**Background**
Gyms need one bench for both dumbbell and barbell work, from lying flat to sitting upright. We want to make an adjustable weight bench with a separate seat and backrest. Many users change its settings every day, and staff move it about the floor.

**Goals**
- The backrest holds from flat to upright in steps of 15° at most, each within 2°.
- The seat tilts up to at least 25°, with one position between. Any seat setting works with any backrest setting.
- One hand raises the backrest. Nothing can let go under load.
- It carries 400 kg, user and weights together, centred on either pad at any setting.
- With both pads flat, their top is 400 to 500 mm above the floor and the gap between them is 60 mm at most.
- The pads are 260 to 320 mm wide, and the backrest is at least 800 mm long.
- One person moves it alone, lifting no more than 250 N at one end with the pads flat.

**Constraints**
- Floor space in use: 1.5 × 0.75 m at most. Mass: 60 kg at most.
- It must not rock on an uneven gym floor. For storage it stands on end by a wall, on a level floor.
- Indoor use, about 100 adjustments a day, with sweat and wiping with disinfectant.
- 2,000 a year, at a works cost of €350 or less.
- The maker is a metal fabrication and upholstery shop. There is no money for press dies, and the press brake cannot fold a channel deeper than it is wide.

# The design

**Where 400 kg hurts most**

400 kg is 3,920 N. With a bar over the shoulders and the trunk lower down, the load centres near the middle of the backrest, so I put all of it there. The hard setting is the lowest raised one, 15°, where any prop under the backrest lies flattest. When flat, the backrest can rest on a fixed stop.

**Three points on the floor**

Four feet rock on an uneven floor, so the bench stands on a narrow front foot and the two ends of a rear crossbar. The crossbar is 630 mm long, or 636 over its rubber shoes, inside the 750 allowed.

One 75 × 75 × 3 tube runs down the middle. It falls 16° rearward from a peak 320 mm high, and a leg of the same tube falls 47° forward. A twin-rail frame would add 1.27 m of tube, or 8.5 kg, and 450 mm of cross tube at the front another 3 kg. That would take this bench from 50 kg to about 61.5 kg, over the limit.

As a plain beam of 1,090 mm span, the spine sees 3,920 × 1,090 / 4 = 1.07 kN m. Over 19 cm³ that is 56 MPa, which is easy for S355.

**Holding the backrest**

One choice is a sprung plunger in a quadrant plate at the hinge. The load's moment is 3,920 × 0.472 = 1.85 kN m, so at 150 mm radius the plunger carries 12.3 kN. It could be made strong enough, but it needs one hand on the knob and one on the backrest.

I choose a strut whose cross pin drops into a notched ladder on the spine. Lifting the backrest drags the pin up the 40° back of each tooth, and the strut's weight drops it into the next notch, so one hand is enough. To lower it, the user takes the backrest's weight and lifts the strut by a grip.

The strut is 538 mm between centres and pivots 298 mm along the backrest from the hinge. At 15° its line passes 173 mm from the hinge, so it carries 3,920 × 472 / 173 = 10.7 kN. Each tooth overhangs the 25 mm pin by 4.5 mm, so a loaded pin cannot climb out. A rail above keeps the pin captive.

Six notches hold 15° to 90°, and a seventh receives the pin when flat. There the pin has 4 mm of play behind it, so a rubber bumper on the rear post takes the load. Between 15° and 30° the notches lie 62 mm apart, so 1 mm of error costs 0.24° on average, and 0.31° at the 15° notch.

**Ladders that survive the pin**

Paint on the teeth would soon be scraped off, so the ladders are 5 mm stainless steel. They are the only large stainless pieces, to hold the cost. The seat ladder is 304. The back ladder is duplex 1.4462, as 304 would be too weak at its notches. Its folds have an inside radius of 10 mm. At the 6.5 mm of the seat ladder, the outer face would stretch by 2.5 / 9 = 28%, and duplex is only sure to bear 25%. The back ladder is 132 mm deep and 86 mm wide, too deep for the brake as one channel. Each ladder is therefore two laser-cut halves, folded once and TIG welded across the end bridges. One half carries the rail. Gauge bars through the notches line them up for welding.

Three M10 bolts hold the back ladder and two the seat ladder. Tubes welded through the frame take the bolts' squeeze, so the frame walls cannot cave in.

**A seat strut that leans the wrong way**

The seat uses the same triangle on the front leg, with notches for 0, 15 and 30°. In the top notch its strut leans 17° past plumb, and its own weight would swing it out. A torsion spring of 2.5 mm wire on the pivot shaft holds it in.

**One hinge, two pads**

Both carriers turn about one shaft, which saves a second hinge and its welding. The seat carrier is 120 mm wide and fits inside the 135 mm back carrier.

The pads are 290 mm wide and 50 mm thick, and start 50 mm apart at their boards. With a square end, the upright backrest would run 5 mm into a seat raised to 30°. I bevel its lower end by 8 mm instead. This keeps every pair of settings, and the gap at the top face is 58 mm. Pads 60 mm thick would need a 25 mm bevel, which opens the gap to 75 mm, beyond the brief's 60.

**Carriers and struts**

Both are folded from 5 mm plate, which needs no dies. The back carrier is S355. If the load moved to its upper pad screws, the section at the strut pivot would see 3,786 × 509 / 9,110 = 212 MPa, too close to the 235 of mild steel. A welded plate closes its slim upper part to a box.

The back strut is also S355. Its toes reach 112 mm down from a 105 mm wide web, past the brake's limit unless a short punch clears them, which must be settled before release. At the grip's hole the force runs 39 mm off the arms' middle, which gives about 150 MPa. The seat's carrier and strut are mild steel.

**Pivots for daily use**

An M10 bolt clamps a hollow C45 shaft between each carrier's sides. Oil-filled bronze bushes run on it at the two loaded sleeves, and thin polymer bushes in the seat parts. The catch pins are bored C45 bars clamped between the strut arms in the same way.

**Moving and storing**

Two 76 mm wheels hang behind the crossbar, 5.5 mm off the floor at rest. Lifting the front handle rocks the bench over its rear shoes onto them. On end, it stands on the wheels and a second bumper behind the post, with its feet to the wall.

The wall can't stop it from falling the other way, so each bench needs a wall strap, which isn't in the model yet. It is to be 25 mm webbing with a buckle, on a steel plate. Staff screw the plate to the wall 1.3 m up and close the strap round the handle. A bench that leans out pulls there with less than the 220 N that lifts the handle from flat, so strap, plate and wall screws are each to hold 1 kN.

**Making the rest**

Frame tubes are sawn and drilled in a jig, then MIG welded and powder coated, with bores and threads masked. Flat plates are laser cut. Shafts and pins are turned, and the shafts ground. Boards are routed plywood, and cushions are moulded foam. Covers are sewn vinyl cloth, stretched over and stapled. Shoes and bumpers are moulded rubber.

Wheels, bearings, bushes, piping, T-nuts, rivets, staples, wall straps and fasteners are bought. M10 serves the frame, pivots and pins, and M8 the pads.

**Order of assembly**

1. Weld and coat the frame, rear base, back strut and back carrier. Weld and brush the ladders.
2. Press in the bushes. Fit shoes, bumpers, nameplate and wheels to the rear base.
3. Bolt the spine to the crossbar. Fit foot pad, handle and ladders.
4. Put the shafts into the struts, the seat's through its spring. Put the catch pins through the cages and bolt the struts to them.
5. Set on the seat carrier, winding up the spring, and slide in the hinge shaft. Set on the back carrier and fit the pivot bolts.
6. Build the pads, screw them on from below and try every notch.

**Check against the brief**

- Backrest settings: met, 0 to 90° in 15° steps. An error of 2° takes 6 mm at the 15° notch; the bolt holes allow 1 mm, which leaves 5 mm for the welds.
- Seat settings: met, 0, 15 and 30° (at least 25°).
- Every combination: met, except 90/30, which is to be tested. There the pads clear by about 4 mm, but they just touch while that pair is being latched.
- One-hand raising and no release under load: to be tested on the first bench. The tooth shape is made for both.
- 400 kg: to be tested. I estimate 185 MPa at the back ladder's notch root. With the whole load at the upper pad screws, the strut force rises to about 17.5 kN and this stress to 303 MPa. Stainless 304, with a proof stress of 215, would have a margin of 215 / 185 = 1.16, too thin above a lifter, and would yield in the second case. The ladder's duplex 1.4462 has 460 MPa, which gives 2.5 and 1.5. It costs more, and its fold has to be tried. Of the places worked out here, the weakest is the back strut at the grip's hole, with 355 / 150 = 2.4, or 1.4 at 17.5 kN. Any overload test should start there. The grip is welded on there too, so fatigue at 36,500 adjustments a year has to be worked out before release. The program's 4,450 N is spread over both pads, with only about 3,400 N of it on the backrest, so each pad also needs its own test with 400 kg.
- Pad height: met, 440 mm (400 to 500).
- Gap: met, 50 mm at the boards and 50 + 8 = 58 mm at the top face, of 60 allowed. The pads' length and place need tolerances that fit in the 2 mm left. With the pads' top 23 mm above the hinge, the upright backrest clears the 30° seat at 23 × tan 60° + 15 = 55 mm, so the 8 mm bevel will do. The hinge's steel lies only 10 mm below the pads' top. Users may feel it, which has to be tried.
- Pad sizes: met, 290 mm wide (260 to 320), backrest 925 mm long (at least 800).
- Handle lift: to be tested. I estimate 220 N, and more with the backrest upright.
- Floor space: met, 1,314 × 636 mm (at most 1,500 × 750).
- Mass: met, 50 kg (at most 60).
- No rocking: to be tested. There are three supports, but the front one is a pad 150 mm wide.
- Storage on end: met on a level floor only. I estimate that it tips on a slope of 6 to 8°, so it belongs by a wall. The wall stops it on one side only, so the wall strap, still to be added to the model, must be closed round the handle.
- Wear, sweat and disinfectant: to be tested. The pivots have no seals. Sweat rusts blackened bolts and shafts, and the teeth will scrape off the catch pins' zinc, so these need stainless steel or a tougher finish.
- Cost: not costed. Parts and hours must be priced against the €350. The shared hinge, die-free folded plate, stock tube and limited stainless serve it. The duplex steel and the wall strap add to it.

design.py (build123d, millimetres) builds the pieces and their assembly, and ends with product, the parts list, where each made piece names the folder of its shop programs. Its other words: bodies: what moves as one, the first standing still; joins: how the copies of a body hold; joints: a tree, each at 0 in the pose drawn; holds_by: the pair that keeps a setting, or hand, or load; stops: copies that meet at the end of a range; followers: pushed along until they touch; springs: their two ends; order: each copy with the way it comes from, and how far; show: about six seconds of the product at work; set: formed after fitting; seat: steadied by a rider; carries: the load of its use; yearly: how many are made in a year; spec: the ratings, loads, sizes and flows of such a product. Part 1 of 2:

FILE: design.py
"""Adjustable weight bench: backrest and seat each lean on a strut whose pin lies in a caged ladder."""
from functools import cache
from math import acos, atan2, cos, degrees, dist, hypot, radians, sin, sqrt, tan

from build123d import *


# Stock
TUBE, TUBE_WALL, TUBE_CORNER = 75, 3, 6
PLATE, BEND, LADDER_BEND, S355_BEND, DUPLEX_BEND = 5, 5, 6.5, 9.5, 10
BAR_EDGE = 0.5  # chamfer of turned bars
M5_CLEAR, M8_CLEAR, M10_CLEAR, M10_CLOSE = 5.8, 9, 11, 10.3
WASHERS = {5: (5.3, 10, 1), 8: (8.4, 16, 1.6), 10: (10.5, 20, 2)}  # ISO 7089: bore, outside, thickness

# Main frame; x = 0 at the peak
PEAK = 320
HINGE_X, HINGE_Z = -6, 417  # close behind the seat, with its steel a third of the foam's depth under the pads' top
SPINE_SLOPE, LEG_SLOPE = 16, 47
MITRE = (SPINE_SLOPE + LEG_SLOPE) / 2
CHEEK, CHEEK_Y, CHEEK_FRONT, CHEEK_REAR = 8, 32, 30, 45
CHEEK_TOP = [(18, 0), (0, 0), (0, -8), (-13, -8), (-13, -36)]  # from the hinge
FLANGE, FLANGE_WIDTH, FLANGE_BOLT_Y, FLANGE_BOTTOM, FLANGE_TOP = 8, 164, 60, 5, 95  # with a land for the weld above and below the spine
VENT_D, VENT_DROP = 8, 20  # vents and drains the welded frame
CRUSH_D, CRUSH_HOLE, WELD_CHAMFER_D = 16, 16.25, 20  # tubes welded through the frame take the bolts' squeeze
FOOT_FRONT, FOOT_LENGTH, FOOT_WIDTH, FOOT_EAR, FOOT_CORNER = -296, 123, 180, 42, 6
SOLE, SOLE_INSET = 3, 2
HANDLE_D, HANDLE_AT = 28, (-18, 49)  # from the foot's front lower edge
THREAD_DEPTH, DRILL_DEPTH = 22, 28  # in the handle's ends

# Rear base
BAR_X, BAR_LENGTH = 855, 630
SHOE_LENGTH, SHOE_WALL, SHOE_SOLE, SHOE_GRIP, SHOE_LEAD = 60, 3, 6, 1.8, 2
BAR_Z = SHOE_SOLE + TUBE / 2
FLANGE_X = BAR_X - TUBE / 2 - FLANGE
POST_TUBE, POST_LEAN, POST_SETBACK = 70, 10.5, 2  # set back, so that its weld clears the flange
CAP_FRONT, CAP_REAR, CAP_WIDTH, CAP_DROP, CAP_CORNER = 40, 62, 100, 88, 4  # from the post's centre
BUMPER_LENGTH, BUMPER_WIDTH, BUMPER, BUMPER_SCREW_Y, BUMPER_SEAT, BUMPER_DROP = 65, 92, 14, 28, 6, 48
NAME_LENGTH, NAME_WIDTH, NAME_PLATE, NAME_Y, NAME_HOLE = 158, 58, 1.5, -155, 4.5
RIVET_D, RIVET_HOLE, RIVET_EDGE = 4, 4.2, 9
WHEEL_D, WHEEL_WIDTH, HUB_D, WHEEL_Y, WHEEL_REACH, WHEEL_EAR_R = 76, 28, 54, 205, 41, 20
BEARING_D, BEARING_RING, BEARING = 26, 15.1, 8  # 6000 ball bearing
SPACER_D, SPACER, FORK_PLAY = 14, 6, 0.3
FORK = 3 * SPACER + 2 * BEARING + FORK_PLAY

# Pads
PAD_TOP, PAD, PAD_WIDTH, PAD_CORNER = 440, 50, 290, 28
BACK_GAP, SEAT_GAP, BACK_LENGTH, SEAT_LENGTH = 35, 15, 925, 290  # each pad begins so far from the hinge
BACK_BEVEL = 8
VINYL, BOARD, TURN_UNDER = 1, 18, 20
FOAM, FOAM_EDGE, BOARD_EDGE = PAD - BOARD - 2 * VINYL, 10, 8
SEAM, SEAM_R, SEAM_SUNK = 39, 3, 2.3  # the top-stitched seam, above the pad's underside
PIPING_D, PIPING_SLANT = 4, 230  # degrees round the pad's lower edge
STAPLE_CROWN, STAPLE_LEG, STAPLE_WIRE, STAPLE_INSET, STAPLE_PITCH = 12.8, 10, 0.7, 14, 70
BACK_SCREWS, SEAT_SCREWS, PAD_SCREW_Y = (137, 807), (65, 235), 32  # from the hinge
TNUT_D, TNUT_LENGTH = 10, 15

# Pivots: a through bolt, tightened to 25 N m, clamps a hollow shaft between the carrier's sides, and flanged bushes turn on the shaft
SHAFT_D, RUNNING_PLAY, END_PLAY = 16, 0.06, 0.7
BOLT_OVER, BOLT_THREAD = 20, 18  # a bolt's length over its grip; the thread begins past the far side, so both sides bear on the shank
BUSH_D, BUSH_LENGTH, BUSH_FLANGE_D, BUSH_FLANGE, SLEEVE_D, SLEEVE_HOLE = 20, 20, 24, 2, 25, 25.3
EAR_BUSH_D, EAR_BUSH_LENGTH, EAR_FLANGE_D, EAR_FLANGE = 18, 7, 24, 1.5
PRESS = 0.05  # interference of bushes, bearings and T-nuts
FOLD_PLAY = 0.6  # a bar goes loosely between folded sides, and its bolt draws them in
SEAT_WIDTH, BACK_WIDTH = 120, 135
SHORT_SHAFT, LONG_SHAFT, HANDLE_LENGTH = (width - 2 * PLATE - FOLD_PLAY for width in (SEAT_WIDTH, BACK_WIDTH, FOOT_WIDTH))
SHORT_SLEEVE, LONG_SLEEVE = (shaft - 2 * (BUSH_FLANGE + END_PLAY) for shaft in (SHORT_SHAFT, LONG_SHAFT))

# Carriers, from the hinge: along the pad, and above it
WEB = PAD_TOP - PAD - HINGE_Z
EAR_R, CARRIER_DEPTH, CARRIER_WAIST_R, BACK_SLIM = 13, -94, 80, -69
BACK_THROAT, SEAT_THROAT = (34, -34, 24), (EAR_R, -36, 4)  # where an ear leaves its side, and the radius there
BACK_FOLD, SEAT_FOLD, RELIEF = 120, 50, 14  # the folds begin clear of the loaded ears, behind a round relief
BACK_HEEL, SEAT_HEEL = [(-EAR_R, -46), (-3, -68), (32, CARRIER_DEPTH)], [(-26, -43), (-16, -65), (19, CARRIER_DEPTH)]
BACK_EDGE = [(319, CARRIER_DEPTH), (407, BACK_SLIM), (840, BACK_SLIM), (933, -56)]
SEAT_EDGE = [(99, CARRIER_DEPTH), (260, -57)]
BACK_PIVOT, SEAT_PIVOT = (298, -75), (171, -59)
STIFFENER, STIFFENER_LAND = (360, 780), 5  # closes the back carrier's slim part to a box

# Struts, from the pivot: head, knee and toe as (along, above, radius), and the web's span
STRUT_WIDTH = 105
BACK_ARM, BACK_WEB = [(0, 0, 21), (455, -3, 24), (535, -53, 18)], (130, 342)
SEAT_ARM, SEAT_WEB = [(0, 0, 20), (62, 6, 16), (237, 6, 16)], (62, 131)
KNEE_R, WEB_RUNOUT = 120, 6
PIN_D, PIN_LENGTH, NOTCH_PLAY, SEATED = 25, STRUT_WIDTH - 2 * PLATE - FOLD_PLAY, 0.5, 0.48  # SEATED: the loaded pin, off its notch's centre
GRIP_D, GRIP_LENGTH, GRIP_NOSE, GRIP_SPIGOT, GRIP_AT = 25, 66, 10, 16, (421, 0)

# Torsion spring on the seat strut's shaft: in the top notch that strut leans past plumb, where its weight would swing it out
WIRE, COIL_R, COILS, COIL_PITCH, PRELOAD = 2.5, 11, 12, 5.5, 180  # PRELOAD: degrees wound up with the seat flat
CARRIER_LEG_SLANT, STRUT_LEG_SLANT, SPRING_FOOT, SPRING_BEND = 25, 40, 18, 5

# Ladders, from the peak: down the tube, and above its top face
BACK_ANGLES, SEAT_ANGLES = (90, 75, 60, 45, 30, 15), (30, 15, 0)
FLAT_PLAY = 4  # behind the pin of the flat backrest, from notch to rail, so that the bumper carries it
BACK_POSE, SEAT_POSE = 30, 0
LADDER_PLAY = 1.2  # room for the tube's tolerance and coat, and the fold's scatter
LADDER_WIDTH, SKIRT, POST = TUBE + LADDER_PLAY + 2 * PLATE, -57, 17
RAIL = 20
NOTCH_R, NOTCH_LINE, FLAT_NOTCH_LINE, TEETH, HOOK, RAMP = PIN_D / 2 + NOTCH_PLAY, 19, 31, 34, 8, 40
BACK_LADDER_START, BACK_LADDER_HEEL, BACK_CAGE, BACK_TOOTH, BACK_BOLTS = 296, 834, 75, 32, (395, 555, 715)
SEAT_LADDER, SEAT_CAGE, SEAT_TOOTH, SEAT_BOLTS = (85, 306), 68, 23, (178, 280)
SEAT_LADDER_NOSE = 340
LADDER_SEAM = 12  # the brake can't fold so deep a U, so two halves are folded and welded across the bridges, beside the rail

SIDES = (-1, 1)
STAND, HANG = (Align.CENTER, Align.CENTER, Align.MIN), (Align.CENTER, Align.CENTER, Align.MAX)
POST_HEIGHT = HINGE_Z + WEB - 2 * PLATE - BUMPER - BAR_Z - TUBE / 2  # the flat backrest lies on the bumper
POST_SHIFT = POST_SETBACK + POST_HEIGHT * tan(radians(POST_LEAN))
BACK_LINKAGE, SEAT_LINKAGE = (HINGE_X, BACK_PIVOT, BACK_ARM[-1][:2], SPINE_SLOPE), (-HINGE_X, SEAT_PIVOT, SEAT_ARM[-1][:2], LEG_SLOPE)
BACK_PAD, SEAT_PAD = (BACK_LENGTH, BACK_BEVEL), (SEAT_LENGTH, 0)


def turned(point, angle):
    c, s = cos(radians(angle)), sin(radians(angle))
    return point[0] * c - point[1] * s, point[0] * s + point[1] * c


def polar(centre, r, angle):
    return centre[0] + r * cos(radians(angle)), centre[1] + r * sin(radians(angle))


def tangent(point, r, side):
    """Where a line from the point touches a circle about the origin."""
    return polar((0, 0), r, degrees(atan2(point[1], point[0]) + side * acos(r / hypot(*point[:2]))))


def pivot_over_tube(linkage, angle):
    """A strut's pivot in its ladder's coordinates, with the pad at this angle."""
    hinge, pivot, _, slope = linkage
    x, z = turned(pivot, angle)
    return turned((x + hinge, z + HINGE_Z - PEAK), slope)


def notch(linkage, angle, height=NOTCH_LINE, play=0):
    """The centre of the notch that holds a pad at this angle."""
    x, z = pivot_over_tube(linkage, angle)
    return x + sqrt((hypot(*linkage[2]) - SEATED) ** 2 - (z - height) ** 2) + play, height


def under_rail(cage):
    return cage - PLATE - PIN_D / 2


def steepest(linkage, ladder_start, cage):
    """The pad's angle when its pin is drawn into the corner of the cage's upper post and its rail."""
    hinge, pivot, toe, slope = linkage
    x, z = turned((ladder_start + POST + PIN_D / 2, under_rail(cage)), -slope)
    x, z = x - hinge, z + PEAK - HINGE_Z
    a, b, c = hypot(*pivot), hypot(x, z), hypot(*toe)
    return degrees(acos((a * a + b * b - c * c) / (2 * a * b)) + atan2(z, x) - atan2(pivot[1], pivot[0]))


def strut_drop(linkage, angle):
    """The angle by which a strut points down from its ladder's line, with the pin home in the notch."""
    (x, z), seat, toe = pivot_over_tube(linkage, angle), notch(linkage, angle), linkage[2]
    return degrees(atan2(z - seat[1], seat[0] - x) + atan2(toe[1], toe[0]))


BACK_NOTCHES = [notch(BACK_LINKAGE, a) for a in BACK_ANGLES] + [notch(BACK_LINKAGE, 0, FLAT_NOTCH_LINE, FLAT_PLAY)]
SEAT_NOTCHES = [notch(SEAT_LINKAGE, a) for a in SEAT_ANGLES]
BACK_LADDER = BACK_LADDER_START, notch(BACK_LINKAGE, 0, under_rail(BACK_CAGE), FLAT_PLAY)[0] + NOTCH_R + POST
SPINE_LENGTH = FLANGE_X / cos(radians(SPINE_SLOPE))
LEG_LENGTH = (PEAK - SOLE - PLATE) / sin(radians(LEG_SLOPE))
BUMPER_SEATS = [Location(), Location((CAP_REAR, 0, -BUMPER_DROP), (0, 90, 0))]
RIVETS = [(i * (NAME_WIDTH / 2 - RIVET_EDGE), j * (NAME_LENGTH / 2 - RIVET_EDGE)) for i in SIDES for j in SIDES]
BACK_HOLES, SEAT_HOLES = ([(x - gap - length / 2, side * PAD_SCREW_Y) for x in stations for side in SIDES]  # from each pad's centre
                          for stations, gap, length in ((BACK_SCREWS, BACK_GAP, BACK_LENGTH), (SEAT_SCREWS, SEAT_GAP, SEAT_LENGTH)))


def polygon(*corners, mode=Mode.ADD):
    """A polygon in the open sketch, whichever way round its corners run."""
    area = sum(a[0] * b[1] - a[1] * b[0] for a, b in zip(corners, corners[1:] + corners[:1]))
    Polygon(*(corners if area > 0 else corners[::-1]), align=None, mode=mode)


def holes(d, *places):
    with Locations(*places):
        Circle(d / 2, mode=Mode.SUBTRACT)


def link(a, b):
    """Two circles (x, y, radius) and the tangents between them, in the open sketch."""
    way, flare = degrees(atan2(b[1] - a[1], b[0] - a[0])), degrees(acos((a[2] - b[2]) / dist(a[:2], b[:2])))
    polygon(*[polar(c, c[2], way + side * flare) for c, side in ((a, 1), (a, -1), (b, -1), (b, 1))])
    for x, y, r in (a, b):
        with Locations((x, y)):
            Circle(r)


def corners_at(sketch, *points):
    return [v for v in sketch.vertices() if any(dist((v.X, v.Y), p) < 0.01 for p in points)]


def plate(outline, thickness=PLATE):
    with BuildPart() as part:
        extrude(outline, thickness)
    return part.part


def channel(side, width, top, spans, bend=BEND, rail=0):
    """A plate folded to a U: two sides in XZ, joined over each span by a web whose outer face is at z = top."""
    outer = bend + PLATE
    with BuildPart() as part:
        for y in (width / 2, PLATE - width / 2):
            extrude(Plane.XZ.offset(-y) * side, PLATE, dir=(0, -1, 0))
        for start, end in spans:
            with BuildSketch(Plane.YZ.offset(start)):
                with Locations((0, top - 2 * outer)):
                    RectangleRounded(width, 4 * outer, outer)
                    RectangleRounded(width - 2 * PLATE, 4 * outer - 2 * PLATE, bend, mode=Mode.SUBTRACT)
                split(bisect_by=Plane.ZX.offset(top - outer))
            extrude(amount=end - start)
        if rail:
            with Locations((spans[0][1], 0, top)):
                Box(spans[1][0] - spans[0][1], rail, PLATE, align=(Align.MIN, Align.CENTER, Align.MAX))
    return part.part


def tube(size, length, start, end, bolts):
    """Frame tube along x, its top face on z = 0 from 0 to length; the cuts lean by start and end."""
    with BuildPart() as part:
        with BuildSketch(Plane.YZ):
            with Locations((0, -size / 2)):
                RectangleRounded(size, size, TUBE_CORNER)
                RectangleRounded(size - 2 * TUBE_WALL, size - 2 * TUBE_WALL, TUBE_CORNER - TUBE_WALL, mode=Mode.SUBTRACT)
        extrude(amount=length + size, both=True)
        split(bisect_by=Plane((0, 0, 0), z_dir=(cos(radians(start)), 0, sin(radians(start)))))
        split(bisect_by=Plane((length, 0, 0), z_dir=(cos(radians(end)), 0, sin(radians(end)))), keep=Keep.BOTTOM)
        for x in bolts:
            with Locations(*[Plane((x, side * size / 2, -size / 2), z_dir=(0, side, 0)) for side in SIDES]):
                CounterSinkHole(CRUSH_HOLE / 2, WELD_CHAMFER_D / 2, 2 * TUBE_WALL, 90)
    return part.part


# Size, length, the lean of both cuts and the bolt holes of each tube
SPINE = TUBE, SPINE_LENGTH, MITRE, SPINE_SLOPE, BACK_BOLTS
LEG = TUBE, LEG_LENGTH, MITRE, LEG_SLOPE - 90, SEAT_BOLTS
REAR_POST = POST_TUBE, POST_HEIGHT / cos(radians(POST_LEAN)), POST_LEAN, POST_LEAN, ()
CROSSBAR = TUBE, BAR_LENGTH, 0, 0, [BAR_LENGTH / 2 + side * FLANGE_BOLT_Y for side in SIDES]
BAR_RIVETS = [(BAR_LENGTH / 2 + NAME_Y + y, x) for x, y in RIVETS]


def make_spine():
    return tube(*SPINE)


def make_leg():
    return tube(*LEG)


def make_post():
    return tube(*REAR_POST)


def make_crossbar():
    with BuildPart() as part:
        add(tube(*CROSSBAR))
        with Locations(*BAR_RIVETS):
            Hole(RIVET_HOLE / 2, 2 * TUBE_WALL)
    return part.part


def make_flange():
    with BuildSketch() as outline:
        with Locations((BAR_Z - (FLANGE_TOP + FLANGE_BOTTOM) / 2, 0)):
            RectangleRounded(FLANGE_TOP - FLANGE_BOTTOM, FLANGE_WIDTH, 5)
        holes(M10_CLEAR, (0, -FLANGE_BOLT_Y), (0, FLANGE_BOLT_Y))
        holes(VENT_D, (VENT_DROP, 0))
    return plate(outline.sketch, FLANGE)


def make_hinge_cheek():
    """Stands astride the peak, over the tubes' side walls; the hinge sleeve is welded in its saddle."""
    x, z = -HINGE_X, PEAK - HINGE_Z
    with BuildSketch() as outline:
        polygon(*CHEEK_TOP, (x - CHEEK_FRONT, z - CHEEK_FRONT * tan(radians(LEG_SLOPE))), (x, z), (x + CHEEK_REAR, z - CHEEK_REAR * tan(radians(SPINE_SLOPE))))
        holes(SLEEVE_HOLE, (0, 0))
    return plate(outline.sketch, CHEEK)


def foot_ear():
    """Drawn hanging from the foot's underside, as it is folded."""
    root, (x, z), r = -(BEND + PLATE), HANDLE_AT, HANDLE_D / 2
    way = degrees(atan2(-z - root, x - FOOT_EAR / 2))
    with BuildSketch() as ear:
        polygon((0, root), (FOOT_EAR, root), (FOOT_EAR, 2 * root), *[polar((x, -z), r, way + a) for a in (97, -97)])
        with Locations((x, -z)):
            Circle(r)
        holes(M10_CLOSE, (x, -z))
    return ear.sketch


def foot_sole():
    """The flat of the foot, with a relief behind each ear."""
    between_bends = FOOT_WIDTH - 2 * (BEND + PLATE)
    with BuildSketch() as flat:
        Rectangle(FOOT_EAR + PLATE, between_bends, align=(Align.MIN, Align.CENTER))
        with Locations((FOOT_EAR + PLATE, 0)):
            Rectangle(FOOT_LENGTH - FOOT_EAR - PLATE, FOOT_WIDTH, align=(Align.MIN, Align.CENTER))
        fillet(flat.vertices().group_by(Axis.X)[-1], FOOT_CORNER)
        with Locations(*[(FOOT_EAR + PLATE / 2, side * between_bends / 2) for side in SIDES]):
            SlotCenterToCenter(PLATE, PLATE, rotation=90, mode=Mode.SUBTRACT)
    return flat.sketch


def make_foot():
    with BuildPart() as part:
        extrude(foot_sole(), -PLATE)
        add(channel(foot_ear(), FOOT_WIDTH, 0, [(0, FOOT_EAR)]))
    return part.part


def make_sole():
    with BuildSketch() as outline:
        RectangleRounded(FOOT_LENGTH - 2 * SOLE_INSET, FOOT_WIDTH - 2 * (BEND + PLATE + PLATE), FOOT_CORNER)
    return plate(outline.sketch, SOLE)


def make_post_cap():
    """Closes the post, and is folded down behind it for upright storage."""
    with BuildPart() as part:
        with BuildSketch(Plane.XZ) as section:
            polygon((-CAP_FRONT, 0), (CAP_REAR, 0), (CAP_REAR, -CAP_DROP), (CAP_REAR - PLATE, -CAP_DROP), (CAP_REAR - PLATE, -PLATE), (-CAP_FRONT, -PLATE))
            fillet(corners_at(section, (CAP_REAR, 0)), BEND + PLATE)
            fillet(corners_at(section, (CAP_REAR - PLATE, -PLATE)), BEND)
        extrude(amount=CAP_WIDTH / 2, both=True)
        fillet(part.edges().filter_by(Axis.Z).group_by(Axis.X)[0] + part.edges().filter_by(Axis.X).group_by(Axis.Z)[0], CAP_CORNER)
        with Locations(*BUMPER_SEATS), Locations((0, -BUMPER_SCREW_Y), (0, BUMPER_SCREW_Y)):
            Hole(5 / 2, PLATE)  # M5
    return part.part


def make_bumper():
    with BuildPart() as part:
        with BuildSketch():
            RectangleRounded(BUMPER_LENGTH, BUMPER_WIDTH, 3)
        extrude(amount=BUMPER)
        fillet(part.edges().group_by(Axis.Z)[-1], 1.5)
        with Locations((0, -BUMPER_SCREW_Y, BUMPER), (0, BUMPER_SCREW_Y, BUMPER)):
            CounterBoreHole(M5_CLEAR / 2, 7, BUMPER - BUMPER_SEAT)
    return part.part


def make_shoe():
    """Slips over the crossbar's end, which bottoms on z = 0; the sole is toward -y."""
    with BuildPart() as part:
        with BuildSketch(Plane.XY.offset(-SHOE_WALL)):
            with Locations((0, (SHOE_WALL - SHOE_SOLE) / 2)):
                RectangleRounded(TUBE + 2 * SHOE_WALL, TUBE + SHOE_WALL + SHOE_SOLE, 3)
        extrude(amount=SHOE_LENGTH)
        fillet(part.edges().group_by(Axis.Z)[0], 1.5)
        with BuildSketch():
            RectangleRounded(TUBE - SHOE_GRIP, TUBE - SHOE_GRIP, TUBE_CORNER)
        extrude(amount=SHOE_LENGTH, mode=Mode.SUBTRACT)
        chamfer(part.faces().sort_by(Axis.Z)[-1].inner_wires()[0].edges(), SHOE_LEAD)
    return part.part


def make_nameplate():
    with BuildSketch() as outline:
        RectangleRounded(NAME_WIDTH, NAME_LENGTH, 8)
        holes(NAME_HOLE, *RIVETS)
    return plate(outline.sketch, NAME_PLATE)


def make_wheel_ear():
    with BuildSketch() as outline:
        Rectangle(WHEEL_REACH, 2 * WHEEL_EAR_R, align=(Align.MAX, Align.CENTER))
        Circle(WHEEL_EAR_R)
        holes(M10_CLOSE, (0, 0))
    return plate(outline.sketch)

def ladder_side(outline, cage, notches, tooth, last_wall, bolts, bend=LADDER_BEND):
    """One cheek: a ramp leads down into each notch, and the tooth behind it hooks over the pin."""
    first, top = outline[0][0] + POST, cage - bend - PLATE
    window, tips, crest = [(first, top)], [], first - HOOK
    for x, z in notches:
        run = (TEETH - z + NOTCH_R) / tan(radians(RAMP))
        foot = min(crest + run, x - NOTCH_R * tan(radians(RAMP / 2)))
        start = max(foot - run, first)
        ramp = start, z - NOTCH_R + (foot - start) * tan(radians(RAMP))
        window += [ramp, (foot, z - NOTCH_R), (x, z - NOTCH_R), (x + HOOK, z), (x + HOOK, TEETH)]
        tips += [ramp, window[-1]]
        crest = x + tooth
    with BuildSketch() as side:
        polygon((outline[0][0], top), *outline, (outline[-1][0], top))
        fillet(corners_at(side, *outline), 6)
        polygon(*window[:-2], *last_wall, (last_wall[-1][0], top), mode=Mode.SUBTRACT)
        holes(2 * NOTCH_R, *notches)
        fillet(corners_at(side, *tips[:-1]), 2)
        holes(M10_CLEAR, *[(x, -TUBE / 2) for x in bolts])
    return side.sketch


def back_side():
    (start, end), (x, z), heel = BACK_LADDER, BACK_NOTCHES[-1], BACK_LADDER_HEEL
    outline = [(start, 0), (start - SKIRT, SKIRT), (heel + SKIRT, SKIRT), (heel, 0), (end, z + NOTCH_R)]
    return ladder_side(outline, BACK_CAGE, BACK_NOTCHES, BACK_TOOTH, [(x + NOTCH_R, z), (end - POST, z + NOTCH_R)], BACK_BOLTS, DUPLEX_BEND)


def seat_side():
    (start, end), (x, z), nose = SEAT_LADDER, SEAT_NOTCHES[-1], SEAT_LADDER_NOSE
    outline = [(start, 0), (start - SKIRT, SKIRT), (nose + SKIRT, SKIRT), (nose, 0), (nose, z), (end, z + nose - end)]
    return ladder_side(outline, SEAT_CAGE, SEAT_NOTCHES, SEAT_TOOTH, [(x + HOOK, z), (x + HOOK, z + HOOK), (end - POST, TEETH + HOOK)], SEAT_BOLTS)

def caged(side, top, start, end, bend=LADDER_BEND):
    """Two cheeks, a bridge at each end, and the rail between the bridges."""
    return side, LADDER_WIDTH, top, [(start, start + POST), (end - POST, end)], bend, RAIL


def back_ladder():
    return caged(back_side(), BACK_CAGE, *BACK_LADDER, DUPLEX_BEND)


def seat_ladder():
    return caged(seat_side(), SEAT_CAGE, *SEAT_LADDER)


def ladder_half(shape, keep):
    """The cage is one cheek with the bridges and the rail; the ladder is the other cheek."""
    return split(channel(*shape), Plane.ZX.offset(LADDER_SEAM), keep)


def make_back_ladder():
    return ladder_half(back_ladder(), Keep.TOP)


def make_seat_ladder():
    return ladder_half(seat_ladder(), Keep.TOP)


def make_back_cage():
    return ladder_half(back_ladder(), Keep.BOTTOM)


def make_seat_cage():
    return ladder_half(seat_ladder(), Keep.BOTTOM)


def carrier(heel, edge, throat, width, fold, bend, pivot, hinge_hole):
    """Side, width and web of a carrier; its ears taper up to the hinge in the gap between the pads."""
    end, root, shoulder = edge[-1][0], WEB - bend - PLATE, throat[1]
    with BuildSketch() as side:
        polygon(tangent(throat, EAR_R, 1), tangent(heel[0], EAR_R, -1), *heel, *edge, (end, root), (fold - RELIEF, root), (fold - RELIEF, shoulder), throat[:2])
        fillet(corners_at(side, *heel, edge[0], edge[-1]), 8)
        fillet(corners_at(side, *edge[1:-1]), CARRIER_WAIST_R)
        fillet(corners_at(side, throat[:2]), throat[2])
        Circle(EAR_R)
        holes(RELIEF, (fold - RELIEF / 2, root))
        holes(hinge_hole, (0, 0))
        holes(M10_CLOSE, pivot)
    return side.sketch, width, WEB, [(fold, end)], bend


def back_carrier():
    return carrier(BACK_HEEL, BACK_EDGE, BACK_THROAT, BACK_WIDTH, BACK_FOLD, S355_BEND, BACK_PIVOT, M10_CLOSE)


def seat_carrier(hinge_hole=EAR_BUSH_D):
    return carrier(SEAT_HEEL, SEAT_EDGE, SEAT_THROAT, SEAT_WIDTH, SEAT_FOLD, BEND, SEAT_PIVOT, hinge_hole)


def pierced_carrier(shape, stations):
    with BuildPart() as part:
        add(channel(*shape))
        with Locations(*[(x, side * PAD_SCREW_Y, WEB) for x in stations for side in SIDES]):
            Hole(M8_CLEAR / 2, PLATE)
    return part.part


def make_back_carrier():
    return pierced_carrier(back_carrier(), BACK_SCREWS)


def make_seat_carrier():
    return pierced_carrier(seat_carrier(), SEAT_SCREWS)


def make_stiffener():
    with BuildSketch() as outline:
        RectangleRounded(STIFFENER[1] - STIFFENER[0], BACK_WIDTH - 2 * PLATE, 3)
    return plate(outline.sketch)


def strut(arm, web, bend, head_hole, runout=0, grip=None):
    head, knee, toe = arm
    root = knee[1] + knee[2] + runout
    with BuildSketch() as side:
        link(head, knee)
        link(knee, toe)
        inside_knee = min((v for v in side.vertices() if v.Y < knee[1]), key=lambda v: dist((v.X, v.Y), knee[:2]))
        fillet(inside_knee, KNEE_R)
        if runout:  # the web leaves the loaded edge through a radius
            with Locations((sum(web) / 2, root)):
                Rectangle(web[1] - web[0] + 2 * runout, 2 * runout, align=(Align.CENTER, Align.MAX))
            holes(2 * runout, (web[0] - runout, root), (web[1] + runout, root))
        holes(head_hole, head[:2])
        holes(M10_CLOSE, toe[:2])
        if grip:
            holes(GRIP_SPIGOT + 0.3, grip)
    return side.sketch, STRUT_WIDTH, root + bend + PLATE, [web], bend


def back_strut():
    return strut(BACK_ARM, BACK_WEB, S355_BEND, SLEEVE_HOLE, WEB_RUNOUT, GRIP_AT)


def seat_strut(head_hole=EAR_BUSH_D):
    return strut(SEAT_ARM, SEAT_WEB, BEND, head_hole)


def make_back_strut():
    return channel(*back_strut())


def make_seat_strut():
    return channel(*seat_strut())


def spring_leg(face, slant, side):
    """Tip, knee and root of a leg that leaves the coil at a slant, and whose foot runs along x at this height."""
    root = polar((0, 0), COIL_R, slant + side * 90)
    knee = root[0] + (face - root[1]) / tan(radians(slant)), face
    return [(knee[0] + SPRING_FOOT, face), knee, root]


# In the strut's frame: one foot presses up under the carrier's web, the other back on the strut's web
SEAT_STRUT_DROP = strut_drop(SEAT_LINKAGE, SEAT_POSE) + LEG_SLOPE + SEAT_POSE
SPRING_WOUND = 360 * (COILS + 1) + STRUT_LEG_SLANT - (SEAT_STRUT_DROP + CARRIER_LEG_SLANT + 180)
SPRING_LENGTH = COIL_PITCH * SPRING_WOUND / 360
CARRIER_LEG = [(*turned(p, SEAT_STRUT_DROP), -SPRING_LENGTH / 2) for p in spring_leg(WEB - PLATE - SEAT_PIVOT[1] - WIRE / 2, CARRIER_LEG_SLANT, 1)]
STRUT_LEG = [(*p, SPRING_LENGTH / 2) for p in spring_leg(sum(SEAT_ARM[1][1:]) + BEND + PLATE + WIRE / 2, STRUT_LEG_SLANT, -1)]


def make_seat_spring():
    with BuildPart() as part:
        add(ring(2 * COIL_R - WIRE - 0.1, 2 * COIL_R + WIRE + 0.1, SPRING_LENGTH + WIRE + 0.1))
        for leg in (CARRIER_LEG, STRUT_LEG):
            with BuildLine() as path:
                FilletPolyline(*leg, radius=SPRING_BEND)
            with BuildSketch(Plane(path.line @ 0, z_dir=path.line % 0)):
                Circle(WIRE / 2)
            sweep()
    return part.part


def ring(bore, outside, length, edge=0):
    with BuildPart() as part:
        Cylinder(outside / 2, length)
        if edge:
            chamfer(part.edges().filter_by(GeomType.CIRCLE), edge)
        Hole(bore / 2)
    return part.part


def make_handle():
    with BuildPart() as part:
        Cylinder(HANDLE_D / 2, HANDLE_LENGTH)
        chamfer(part.edges().filter_by(GeomType.CIRCLE), BAR_EDGE)
        with Locations(*[Plane((0, 0, side * HANDLE_LENGTH / 2), z_dir=(0, 0, side)) for side in SIDES]):
            Hole(10 / 2, THREAD_DEPTH)  # M10
            Hole(8.5 / 2, DRILL_DEPTH)
    return part.part


def make_catch_pin():
    return ring(M10_CLOSE, PIN_D, PIN_LENGTH, BAR_EDGE)


def make_long_shaft():
    return ring(M10_CLOSE, SHAFT_D - RUNNING_PLAY, LONG_SHAFT, BAR_EDGE)


def make_short_shaft():
    return ring(M10_CLOSE, SHAFT_D - RUNNING_PLAY, SHORT_SHAFT, BAR_EDGE)


def make_long_sleeve():
    return ring(BUSH_D, SLEEVE_D, LONG_SLEEVE)


def make_short_sleeve():
    return ring(BUSH_D, SLEEVE_D, SHORT_SLEEVE)


def make_crush_tube():
    return ring(M10_CLEAR, CRUSH_D, TUBE)


def make_spacer():
    return ring(10.2, SPACER_D, SPACER)


def make_grip():
    with BuildPart() as part:
        Cylinder(GRIP_D / 2, GRIP_LENGTH, align=STAND)
        fillet(part.edges().sort_by(Axis.Z)[-1], GRIP_NOSE)
        Cylinder(GRIP_SPIGOT / 2, PLATE - 1, align=HANG)
    return part.part


def pad_outline(pad, inset, z):
    """A pad's plan at this height; above the board the bevel shortens it at the hinge's end."""
    length, bevel = pad
    short = bevel * max(z - VINYL - BOARD, 0) / (FOAM + VINYL)
    with BuildSketch(Plane((short / 2, 0, z))) as plan:
        RectangleRounded(length - short - 2 * inset, PAD_WIDTH - 2 * inset, PAD_CORNER - inset)
    return plan.sketch.face()


def layer(pad, inset, bottom, top, top_edge=0, bottom_edge=0):
    """A layer of a pad, inset from its outline."""
    plan = pad_outline(pad, inset, bottom)
    with BuildPart() as part:
        extrude(plan, top - bottom)
        if pad[1] and top > VINYL + BOARD:
            extrude(plan, PAD, dir=(pad[1], 0, FOAM + VINYL), mode=Mode.INTERSECT)
        for end, radius in ((-1, top_edge), (0, bottom_edge)):
            if radius:
                fillet(part.faces().sort_by(Axis.Z)[end].edges(), radius)
    return part.part


def cord(pad, inset, z, r):
    """A round section that runs all round a pad."""
    path = pad_outline(pad, inset, z).outer_wire()
    with BuildPart() as part:
        with BuildSketch(Plane(path @ 0, z_dir=path % 0)):
            Circle(r)
        sweep(path=path)
    return part.part


def drilled(sheet, places):
    with BuildPart() as part:
        add(sheet)
        with Locations(*places):
            Hole(TNUT_D / 2)
    return part.part


def board(pad, places):
    return drilled(layer(pad, VINYL, VINYL, VINYL + BOARD, bottom_edge=BOARD_EDGE), places)


def backing(pad, places):  # its edge lies under the border's
    return drilled(layer(pad, VINYL + BOARD_EDGE, 0, VINYL), places)


def cushion(pad):
    return layer(pad, VINYL, VINYL + BOARD, PAD - VINYL, top_edge=FOAM_EDGE)


@cache
def upholstery(pad, inset):
    """A pad's outside, or with inset = VINYL the inside of its vinyl. The folded seam allowance raises a ridge along the seam."""
    with BuildPart() as part:
        add(layer(pad, inset, inset - VINYL, VINYL + BOARD, bottom_edge=BOARD_EDGE + VINYL - inset))
        add(layer(pad, inset, VINYL + BOARD, PAD - inset, top_edge=FOAM_EDGE + VINYL - inset))
        add(cord(pad, SEAM_SUNK, SEAM + SEAM_R / 2, SEAM_R - inset))
    return part.part


def vinyl(pad, keep):
    """The top panel above the seam, or below it the border, which is turned under the board."""
    with BuildPart() as part:
        add(upholstery(pad, 0))
        add(upholstery(pad, VINYL), mode=Mode.SUBTRACT)
        add(layer(pad, TURN_UNDER, -VINYL, 0), mode=Mode.SUBTRACT)
        split(bisect_by=Plane.XY.offset(SEAM), keep=keep)
    return part.part


def piping(pad):
    """Lies against the border's rounded lower edge."""
    edge = BOARD_EDGE + VINYL
    return cord(pad, *polar((edge, edge - VINYL), edge + PIPING_D / 2, PIPING_SLANT), PIPING_D / 2)


def staples(length):
    places = []
    for way, along, across in ((0, length, PAD_WIDTH), (90, PAD_WIDTH, length), (180, length, PAD_WIDTH), (270, PAD_WIDTH, length)):
        run = along - 2 * PAD_CORNER
        gaps = round(run / STAPLE_PITCH)
        places += [Rot(0, 0, way) * Pos(run * (k / gaps - 0.5), across / 2 - STAPLE_INSET, -VINYL) for k in range(gaps + 1)]
    return places


def make_back_board():
    return board(BACK_PAD, BACK_HOLES)


def make_seat_board():
    return board(SEAT_PAD, SEAT_HOLES)


def make_back_cushion():
    return cushion(BACK_PAD)


def make_seat_cushion():
    return cushion(SEAT_PAD)


def make_back_cover():
    return vinyl(BACK_PAD, Keep.TOP)


def make_seat_cover():
    return vinyl(SEAT_PAD, Keep.TOP)


def make_back_border():
    return vinyl(BACK_PAD, Keep.BOTTOM)


def make_seat_border():
    return vinyl(SEAT_PAD, Keep.BOTTOM)


def make_back_backing():
    return backing(BACK_PAD, BACK_HOLES)


def make_seat_backing():
    return backing(SEAT_PAD, SEAT_HOLES)


# Bought parts
def hexagon(flats, height):
    with BuildPart() as part:
        Cylinder(flats / sqrt(3), height, align=STAND)
        chamfer(part.edges().filter_by(GeomType.CIRCLE), 1)
        with BuildSketch():
            RegularPolygon(flats / 2, 6, major_radius=False)
        extrude(amount=height, mode=Mode.INTERSECT)
    return part.part


def make_bolt(length):  # M10 with the head of ISO 4017
    with BuildPart() as part:
        add(hexagon(16, 6.4))
        Cylinder(10 / 2, length, align=HANG)
    return part.part


def make_locknut():  # ISO 7040 M10
    with BuildPart() as part:
        add(hexagon(16, 8.4))
        with Locations((0, 0, 8.4)):
            Cone(7.5, 6.4, 3, align=STAND)
        Hole(10 / 2)
    return part.part


def make_button_screw(d, length):  # ISO 7380
    r, height, key = {5: 4.75, 8: 7, 10: 8.75}[d], 0.55 * d, {5: 3, 8: 5, 10: 6}[d]
    with BuildPart() as part:
        with BuildSketch(Plane.XZ):
            with BuildLine():
                Polyline((0.35 * d, height), (0, height), (0, -length), (d / 2, -length), (d / 2, 0), (r, 0), (r, 0.08 * d))
                RadiusArc((0.35 * d, height), (r, 0.08 * d), d)
            make_face()
        revolve()
        with BuildSketch(Plane.XY.offset(height)):
            RegularPolygon(key / 2, 6, major_radius=False)
        extrude(amount=-0.33 * d, mode=Mode.SUBTRACT)
    return part.part


def flanged(bore, outside, length, flange_d, flange):
    with BuildPart() as part:
        Cylinder(flange_d / 2, flange, align=STAND)
        Cylinder(outside / 2, length, align=HANG)
        chamfer(part.edges().sort_by(Axis.Z)[0], 0.4)
        Hole(bore / 2)
    return part.part


def make_washer(d):
    with BuildSketch() as outline:
        Circle(WASHERS[d][1] / 2)
        holes(WASHERS[d][0], (0, 0))
    return plate(outline.sketch, WASHERS[d][2])


def make_bush():
    return flanged(SHAFT_D, BUSH_D + PRESS, BUSH_LENGTH - BUSH_FLANGE, BUSH_FLANGE_D, BUSH_FLANGE)


def make_ear_bush():  # its flange is shut in by the carrier outside it
    return flanged(SHAFT_D, EAR_BUSH_D + PRESS, EAR_BUSH_LENGTH - EAR_FLANGE, EAR_FLANGE_D, EAR_FLANGE)


def make_t_nut():  # DIN 1624 M8
    return flanged(8, TNUT_D + PRESS, TNUT_LENGTH, 22, 1.5)


def make_staple():
    with BuildPart() as part:
        with BuildSketch(Plane.XZ):
            with Locations((0, -STAPLE_WIRE)):
                Rectangle(STAPLE_CROWN, STAPLE_LEG, align=(Align.CENTER, Align.MIN))
            Rectangle(STAPLE_CROWN - 2 * STAPLE_WIRE, STAPLE_LEG, align=(Align.CENTER, Align.MIN), mode=Mode.SUBTRACT)
        extrude(amount=STAPLE_WIRE / 2, both=True)
    return part.part


def make_rivet():
    """A blind rivet as set."""
    with BuildPart() as part:
        Cone(4, 2.5, 1.2, align=STAND)
        Cylinder(RIVET_D / 2, NAME_PLATE + TUBE_WALL, align=HANG)
        with Locations((0, 0, -NAME_PLATE - TUBE_WALL)):
            Cone(2, 2.8, 2.5, align=HANG)
        Hole(1)
    return part.part


def make_tyre():
    with BuildPart() as part:
        Cylinder(WHEEL_D / 2, WHEEL_WIDTH)
        fillet(part.edges().filter_by(GeomType.CIRCLE), 8)
        Hole(HUB_D / 2)
    return part.part


def make_hub():
    with BuildPart() as part:
        Cylinder(HUB_D / 2, WHEEL_WIDTH)
        with Locations(*[Plane((0, 0, side * WHEEL_WIDTH / 2), z_dir=(0, 0, side)) for side in SIDES]):
            Hole(HUB_D / 2 - 4, (WHEEL_WIDTH - SPACER) / 2 - BEARING)
            Hole((BEARING_D - PRESS) / 2, (WHEEL_WIDTH - SPACER) / 2)
        Hole(BEARING_D / 2 - 2)
    return part.part


def make_race(bore, outside):
    with BuildSketch() as outline:
        Circle(outside / 2)
        holes(bore, (0, 0))
    return plate(outline.sketch, BEARING)


# Where the pieces stand
FORWARD = Rot(0, 0, 180)
AT_SPINE = Pos(0, 0, PEAK) * Rot(0, SPINE_SLOPE, 0)
AT_LEG = Pos(0, 0, PEAK) * FORWARD * Rot(0, LEG_SLOPE, 0)
AT_HINGE = Pos(HINGE_X, 0, HINGE_Z)
AT_BACK = AT_HINGE * Rot(0, -BACK_POSE, 0)
AT_SEAT = AT_HINGE * FORWARD * Rot(0, -SEAT_POSE, 0)
AT_BACK_PAD = AT_BACK * Pos(BACK_GAP + BACK_LENGTH / 2, 0, WEB)
AT_SEAT_PAD = AT_SEAT * Pos(SEAT_GAP + SEAT_LENGTH / 2, 0, WEB)
AT_FOOT = Pos(FOOT_FRONT, 0, SOLE)
AT_HANDLE = AT_FOOT * Pos(HANDLE_AT[0], 0, HANDLE_AT[1])
AT_BAR = Pos(BAR_X, 0, BAR_Z)
AT_CAP = AT_BAR * Pos(POST_SHIFT, 0, TUBE / 2 + POST_HEIGHT + PLATE)
AT_NAME = AT_BAR * Pos(0, NAME_Y, TUBE / 2)
AT_WHEELS = [AT_BAR * Pos(TUBE / 2 + WHEEL_REACH, side * WHEEL_Y, 0) for side in SIDES]
ACROSS = Rot(90, 0, 0)
AT_BACK_STRUT = AT_BACK * Location((BACK_PIVOT[0], 0, BACK_PIVOT[1]), (0, strut_drop(BACK_LINKAGE, BACK_POSE) + SPINE_SLOPE + BACK_POSE, 0))
AT_SEAT_STRUT = AT_SEAT * Location((SEAT_PIVOT[0], 0, SEAT_PIVOT[1]), (0, SEAT_STRUT_DROP, 0))
AT_SPRING = AT_SEAT_STRUT * ACROSS
AT_BACK_PIN = AT_BACK_STRUT * Pos(BACK_ARM[-1][0], 0, BACK_ARM[-1][1])
AT_SEAT_PIN = AT_SEAT_STRUT * Pos(SEAT_ARM[-1][0], 0, SEAT_ARM[-1][1])


def ends(*spans):
    """For each (centre, width) the two ends of a line across the bench, near side first, z pointing outward."""
    return [Pos(centre.position) * Rot(-side * 90, 0, 0) * Pos(0, 0, width / 2) for centre, width in spans for side in SIDES]


def on_washer(places, d=10):
    return [place * Pos(0, 0, WASHERS[d][2]) for place in places]


if __name__ == "__main__":
    ladder_bolts = [place * Pos(x, 0, -TUBE / 2) for place, bolts in ((AT_SPINE, BACK_BOLTS), (AT_LEG, SEAT_BOLTS)) for x in bolts]
    flange_bolts = [AT_BAR * Location((0, side * FLANGE_BOLT_Y, 0), (0, 90, 0)) for side in SIDES]
    frame_ends = ends(*[(place, LADDER_WIDTH) for place in ladder_bolts])

    frame_ends += [place * end for place in flange_bolts for end in (Location((0, 0, -TUBE / 2 - FLANGE), (180, 0, 0)), Pos(0, 0, TUBE / 2))]
    axles = ends(*[(wheel, FORK + 2 * PLATE) for wheel in AT_WHEELS])
    handle = ends((AT_HANDLE, FOOT_WIDTH))
    pivots = ends((AT_HINGE, BACK_WIDTH), (AT_BACK_STRUT, BACK_WIDTH), (AT_SEAT_STRUT, SEAT_WIDTH))
    pins = ends((AT_BACK_PIN, STRUT_WIDTH), (AT_SEAT_PIN, STRUT_WIDTH))
    races = ends(*[(wheel, SPACER) for wheel in AT_WHEELS])
    bumpers = [AT_CAP * seat for seat in BUMPER_SEATS]
    bumper_screws = [place * Pos(0, side * BUMPER_SCREW_Y, BUMPER_SEAT) for place in bumpers for side in SIDES]
    pad_holes = [AT_BACK_PAD * Pos(*p) for p in BACK_HOLES] + [AT_SEAT_PAD * Pos(*p) for p in SEAT_HOLES]
    under_pads = [place * Location((0, 0, -PLATE), (180, 0, 0)) for place in pad_holes]
    stapled = [AT_BACK_PAD * p for p in staples(BACK_LENGTH)] + [AT_SEAT_PAD * p for p in staples(SEAT_LENGTH)]
    washer, locknut, staple = make_washer(10), make_locknut(), make_staple()
    assembly = Compound(children=[
        AT_SPINE * make_spine(),  # Spine-1
        AT_LEG * make_leg(),  # Leg-1
        AT_FOOT * Rot(180, 0, 0) * make_foot(),  # Foot-1
        Pos(FOOT_FRONT + FOOT_LENGTH / 2, 0, 0) * make_sole(),  # Sole-1
        AT_HANDLE * ACROSS * make_handle(),  # Handle-1
        *[AT_HINGE * Pos(0, side * CHEEK_Y + CHEEK / 2, 0) * ACROSS * make_hinge_cheek() for side in SIDES],  # Hinge cheek

        Location((FLANGE_X, 0, BAR_Z), (0, 90, 0)) * make_flange(),  # Flange-1
        *[place * make_crush_tube() for place in [bolt * ACROSS for bolt in ladder_bolts] + flange_bolts],  # Crush tube
        AT_BAR * Location((0, -BAR_LENGTH / 2, TUBE / 2), (0, 0, 90)) * make_crossbar(),  # Crossbar-1
        AT_BAR * Location((POST_SETBACK - POST_TUBE / 2 / cos(radians(POST_LEAN)), 0, TUBE / 2), (0, POST_LEAN - 90, 0)) * make_post(),  # Post-1
        AT_CAP * make_post_cap(),  # Post cap-1
        *[place * make_bumper() for place in bumpers],  # Bumper
        *[AT_BAR * Rot(0, 0, way) * Pos(0, BAR_LENGTH / 2, 0) * ACROSS * make_shoe() for way in (180, 0)],  # Shoe
        AT_NAME * make_nameplate(),  # Nameplate-1
        *[AT_NAME * Pos(x, y, NAME_PLATE) * make_rivet() for x, y in RIVETS],  # Rivet
        *[place * make_wheel_ear() for place in ends(*[(wheel, FORK) for wheel in AT_WHEELS])],  # Wheel ear
        *[wheel * ACROSS * make_tyre() for wheel in AT_WHEELS],  # Wheel tyre
        *[wheel * ACROSS * make_hub() for wheel in AT_WHEELS],  # Wheel hub
        *[place * make_race(10, BEARING_RING) for place in races],  # Bearing inner ring
        *[place * make_race(BEARING_RING + 0.2, BEARING_D) for place in races],  # Bearing outer ring
        *[wheel * Pos(0, k * (SPACER + BEARING), 0) * ACROSS * make_spacer() for wheel in AT_WHEELS for k in (-1, 0, 1)],  # Spacer
        AT_SPINE * make_back_ladder(),  # Back ladder-1
        AT_LEG * make_seat_ladder(),  # Seat ladder-1
        AT_SPINE * make_back_cage(),  # Back cage-1
        AT_LEG * make_seat_cage(),  # Seat cage-1
        AT_BACK * make_back_carrier(),  # Back carrier-1
        AT_BACK * Pos(sum(STIFFENER) / 2, 0, BACK_SLIM + STIFFENER_LAND) * make_stiffener(),  # Stiffener-1
        AT_SEAT * make_seat_carrier(),  # Seat carrier-1
        AT_BACK_STRUT * make_back_strut(),  # Back strut-1
        AT_SEAT_STRUT * make_seat_strut(),  # Seat strut-1
        AT_SPRING * make_seat_spring(),  # Seat spring-1
        *[place * make_grip() for place in ends((AT_BACK_STRUT * Pos(GRIP_AT[0], 0, GRIP_AT[1]), STRUT_WIDTH))],  # Grip
        *[place * ACROSS * make_catch_pin() for place in (AT_BACK_PIN, AT_SEAT_PIN)],  # Catch pin
        AT_HINGE * ACROSS * make_short_sleeve(),  # Short sleeve-1
        AT_BACK_STRUT * ACROSS * make_long_sleeve(),  # Long sleeve-1
        *[place * ACROSS * make_long_shaft() for place in (AT_HINGE, AT_BACK_STRUT)],  # Long shaft
        AT_SEAT_STRUT * ACROSS * make_short_shaft(),  # Short shaft-1
        *[place * make_bush() for place in ends((AT_HINGE, SHORT_SLEEVE), (AT_BACK_STRUT, LONG_SLEEVE))],  # Bush
        *[place * make_ear_bush() for place in ends((AT_HINGE, SEAT_WIDTH), (AT_SEAT_STRUT, STRUT_WIDTH))],  # Ear bush
        AT_BACK_PAD * make_back_board(),  # Back board-1
        AT_BACK_PAD * make_back_cushion(),  # Back cushion-1
        AT_BACK_PAD * make_back_cover(),  # Back cover-1
        AT_BACK_PAD * make_back_border(),  # Back border-1
        AT_BACK_PAD * piping(BACK_PAD),  # Back piping-1
        AT_BACK_PAD * make_back_backing(),  # Back backing-1
        AT_SEAT_PAD * make_seat_board(),  # Seat board-1
        AT_SEAT_PAD * make_seat_cushion(),  # Seat cushion-1
        AT_SEAT_PAD * make_seat_cover(),  # Seat cover-1
        AT_SEAT_PAD * make_seat_border(),  # Seat border-1
        AT_SEAT_PAD * piping(SEAT_PAD),  # Seat piping-1
        AT_SEAT_PAD * make_seat_backing(),  # Seat backing-1
        *[place * staple for place in stapled],  # Staple
        *[place * Pos(0, 0, VINYL + BOARD) * make_t_nut() for place in pad_holes],  # T-nut
        *[place * make_washer(8) for place in under_pads],  # Pad washer
        *[place * make_button_screw(8, 25) for place in on_washer(under_pads, 8)],  # Pad screw
        *[place * make_washer(5) for place in bumper_screws],  # Bumper washer
        *[place * make_button_screw(5, 12) for place in on_washer(bumper_screws, 5)],  # Bumper screw
        *[place * washer for place in frame_ends + axles[::3] + handle + pivots + pins],  # Washer
        *[place * make_bolt(110) for place in on_washer(frame_ends[::2])],  # Frame bolt
        *[place * make_bolt(60) for place in on_washer(axles[::3])],  # Axle bolt
        *[place * make_button_screw(10, 25) for place in on_washer(handle)],  # Handle screw
        *[place * make_button_screw(10, BACK_WIDTH + BOLT_OVER) for place in on_washer(pivots[:4:2])],  # Long pivot bolt
        on_washer(pivots)[4] * make_button_screw(10, SEAT_WIDTH + BOLT_OVER),  # Short pivot bolt-1
        *[place * make_bolt(STRUT_WIDTH + BOLT_OVER) for place in on_washer(pins[::2])],  # Pin bolt
        *[place * locknut for place in on_washer(frame_ends[1::2]) + axles[1:3] + on_washer((pivots + pins)[1::2])],  # Locknut
    ])


def copies(name, first, last=None):
    """The copies from first to last; with one number, so many from 1."""
    return [f"{name}-{k}" for k in (range(first, last + 1) if last else range(1, first + 1))]


def made(material, finish, *names):
    return {name: {"folder": name.lower().replace(" ", "_"), "material": material, "finish": finish} for name in names}


def through_bolt(head, grip):
    length = grip + BOLT_OVER
    return {"bought": f"{head} bolt M10 x {length}, thread {BOLT_THREAD} long, class 8.8", "material": "steel", "finish": BLACK,
            "threads": [{"male": True, "d": 10, "pitch": 1.5, "from": [0, 0, BOLT_THREAD - length], "to": [0, 0, -length]}]}


def put(names, way, travel=150):
    return {"put": names, "from": way, "travel": travel}


def both_sides(*pairs, travel=60):
    """Each list holds near and far copies in turn."""
    return [put(names[k::2], way, travel) for names in pairs for k, way in enumerate((NEAR, FAR))]


def bolted(bolts, washers, nuts, way=(0, -1, 0)):
    """Bolts go in from one side and their nuts on from the other, each over its washer."""
    back = [-v for v in way]
    return [put(washers[::2], way, 20), put(bolts, way, 180), put(washers[1::2], back, 40), put(nuts, back, 40)]


def pad_steps(pad, first, up):
    down, last = [-v for v in up], first + 3
    sewn = [put([f"{pad} border-1"], up), put([f"{pad} cover-1"], up), put([f"{pad} piping-1"], down, 30)]
    layers = [put([f"{pad} board-1"], up), put(copies("T-nut", first, last), up, 30), put([f"{pad} cushion-1"], up), put([f"{pad} backing-1"], down, 30),
              {"group": f"{pad} vinyl", "steps": sewn}, put([f"@{pad} vinyl"], up), put(STAPLES[pad], down, 20)]
    return [{"group": f"{pad} pad", "steps": layers}, put([f"@{pad} pad"], up),
            *[{"put": copies(name, first, last), "path": [[88 * v for v in down], [0, -200, 0]]} for name in ("Pad washer", "Pad screw")]]


def wheel_steps(k):
    pair = 2 * k - 1, 2 * k
    return [{"group": f"wheel {k}", "steps": [
        put([f"Wheel hub-{k}", f"Wheel tyre-{k}"], UP), put([f"Spacer-{3 * k - 1}"], NEAR, 30),
        *[put([f"Bearing inner ring-{n}", f"Bearing outer ring-{n}"], way, 30) for n, way in zip(pair, (NEAR, FAR))],
        *both_sides([f"Spacer-{3 * k - 2}", f"Spacer-{3 * k}"])]}, put([f"@wheel {k}"], REAR)]


UP, DOWN, NEAR, FAR, FRONT, REAR = [0, 0, 1], [0, 0, -1], [0, -1, 0], [0, 1, 0], [-1, 0, 0], [1, 0, 0]
OFF_BACK = [-sin(radians(BACK_POSE)), 0, cos(radians(BACK_POSE))]
BLACK, POWDER_COAT, PADS = "blackened steel", "#17181b paint", ("Back", "Seat")
BACK_END = round(steepest(BACK_LINKAGE, BACK_LADDER[0], BACK_CAGE) - BACK_POSE, 1)
SEAT_END = round(steepest(SEAT_LINKAGE, SEAT_LADDER[0], SEAT_CAGE) - SEAT_POSE, 1)
BACK_STAPLES, SEAT_STAPLES = len(staples(BACK_LENGTH)), len(staples(SEAT_LENGTH))
STAPLES = {"Back": copies("Staple", BACK_STAPLES), "Seat": copies("Staple", BACK_STAPLES + 1, BACK_STAPLES + SEAT_STAPLES)}
LAYERS = {pad: [f"{pad} {name}-1" for name in ("carrier", "board", "cushion", "cover", "border", "piping", "backing")] + STAPLES[pad] for pad in PADS}

product = {
    "name": "Adjustable weight bench",
    "yearly": 2000,
    "pieces": {
        **made("structural steel S355", POWDER_COAT, "Spine", "Leg", "Crossbar", "Post", "Back carrier", "Stiffener", "Back strut"),
        **made("mild steel S235", POWDER_COAT, "Foot", "Handle", "Flange", "Crush tube", "Hinge cheek", "Post cap",
               "Wheel ear", "Seat carrier", "Seat strut", "Grip", "Long sleeve", "Short sleeve"),
        **made("steel C45", "zinc steel", "Catch pin"),
        **made("steel C45", BLACK, "Long shaft", "Short shaft"),
        **made("spring steel", BLACK, "Seat spring"),
        **made("stainless steel 1.4462", "stainless steel", "Back ladder", "Back cage"),  # duplex, for the loaded notches
        **made("stainless steel 304", "stainless steel", "Seat ladder", "Seat cage", "Nameplate"),
        **made("rubber NR", "black rubber", "Shoe", "Bumper", "Sole"),
        **made("plywood", "plywood", "Back board", "Seat board"),
        **made("foam", "grey foam", "Back cushion", "Seat cushion"),
        **made("fabric", "#2e3135 plastic", "Back cover", "Seat cover", "Back border", "Seat border"),  # vinyl-coated cloth
        **made("fabric", "black fabric", "Back backing", "Seat backing"),
        **{f"{pad} piping": {"bought": f"vinyl piping cord 4, cut to the {pad.lower()} pad", "material": "fabric", "finish": "#2e3135 plastic"} for pad in PADS},
        "Staple": {"bought": "upholstery staple 80/10", "material": "steel", "finish": "zinc steel"},
        "Wheel tyre": {"bought": "polyurethane wheel 76 x 28", "material": "TPU", "finish": "black plastic"},
        "Wheel hub": {"bought": "polyurethane wheel 76 x 28", "material": "PA6", "finish": "grey plastic"},
        "Bearing inner ring": {"bought": "BEARING 6000"},
        "Bearing outer ring": {"bought": "BEARING 6000"},
        "Spacer": {"bought": "bearing spacer 10 x 14 x 6", "material": "steel", "finish": "zinc steel"},
        "Bush": {"bought": "oil-filled flanged bush 16 x 20 x 20", "material": "sintered bronze", "finish": "bronze"},
        "Ear bush": {"bought": "polymer flanged bush 16 x 18 x 7", "material": "PA6-GF30", "finish": "dark grey plastic"},
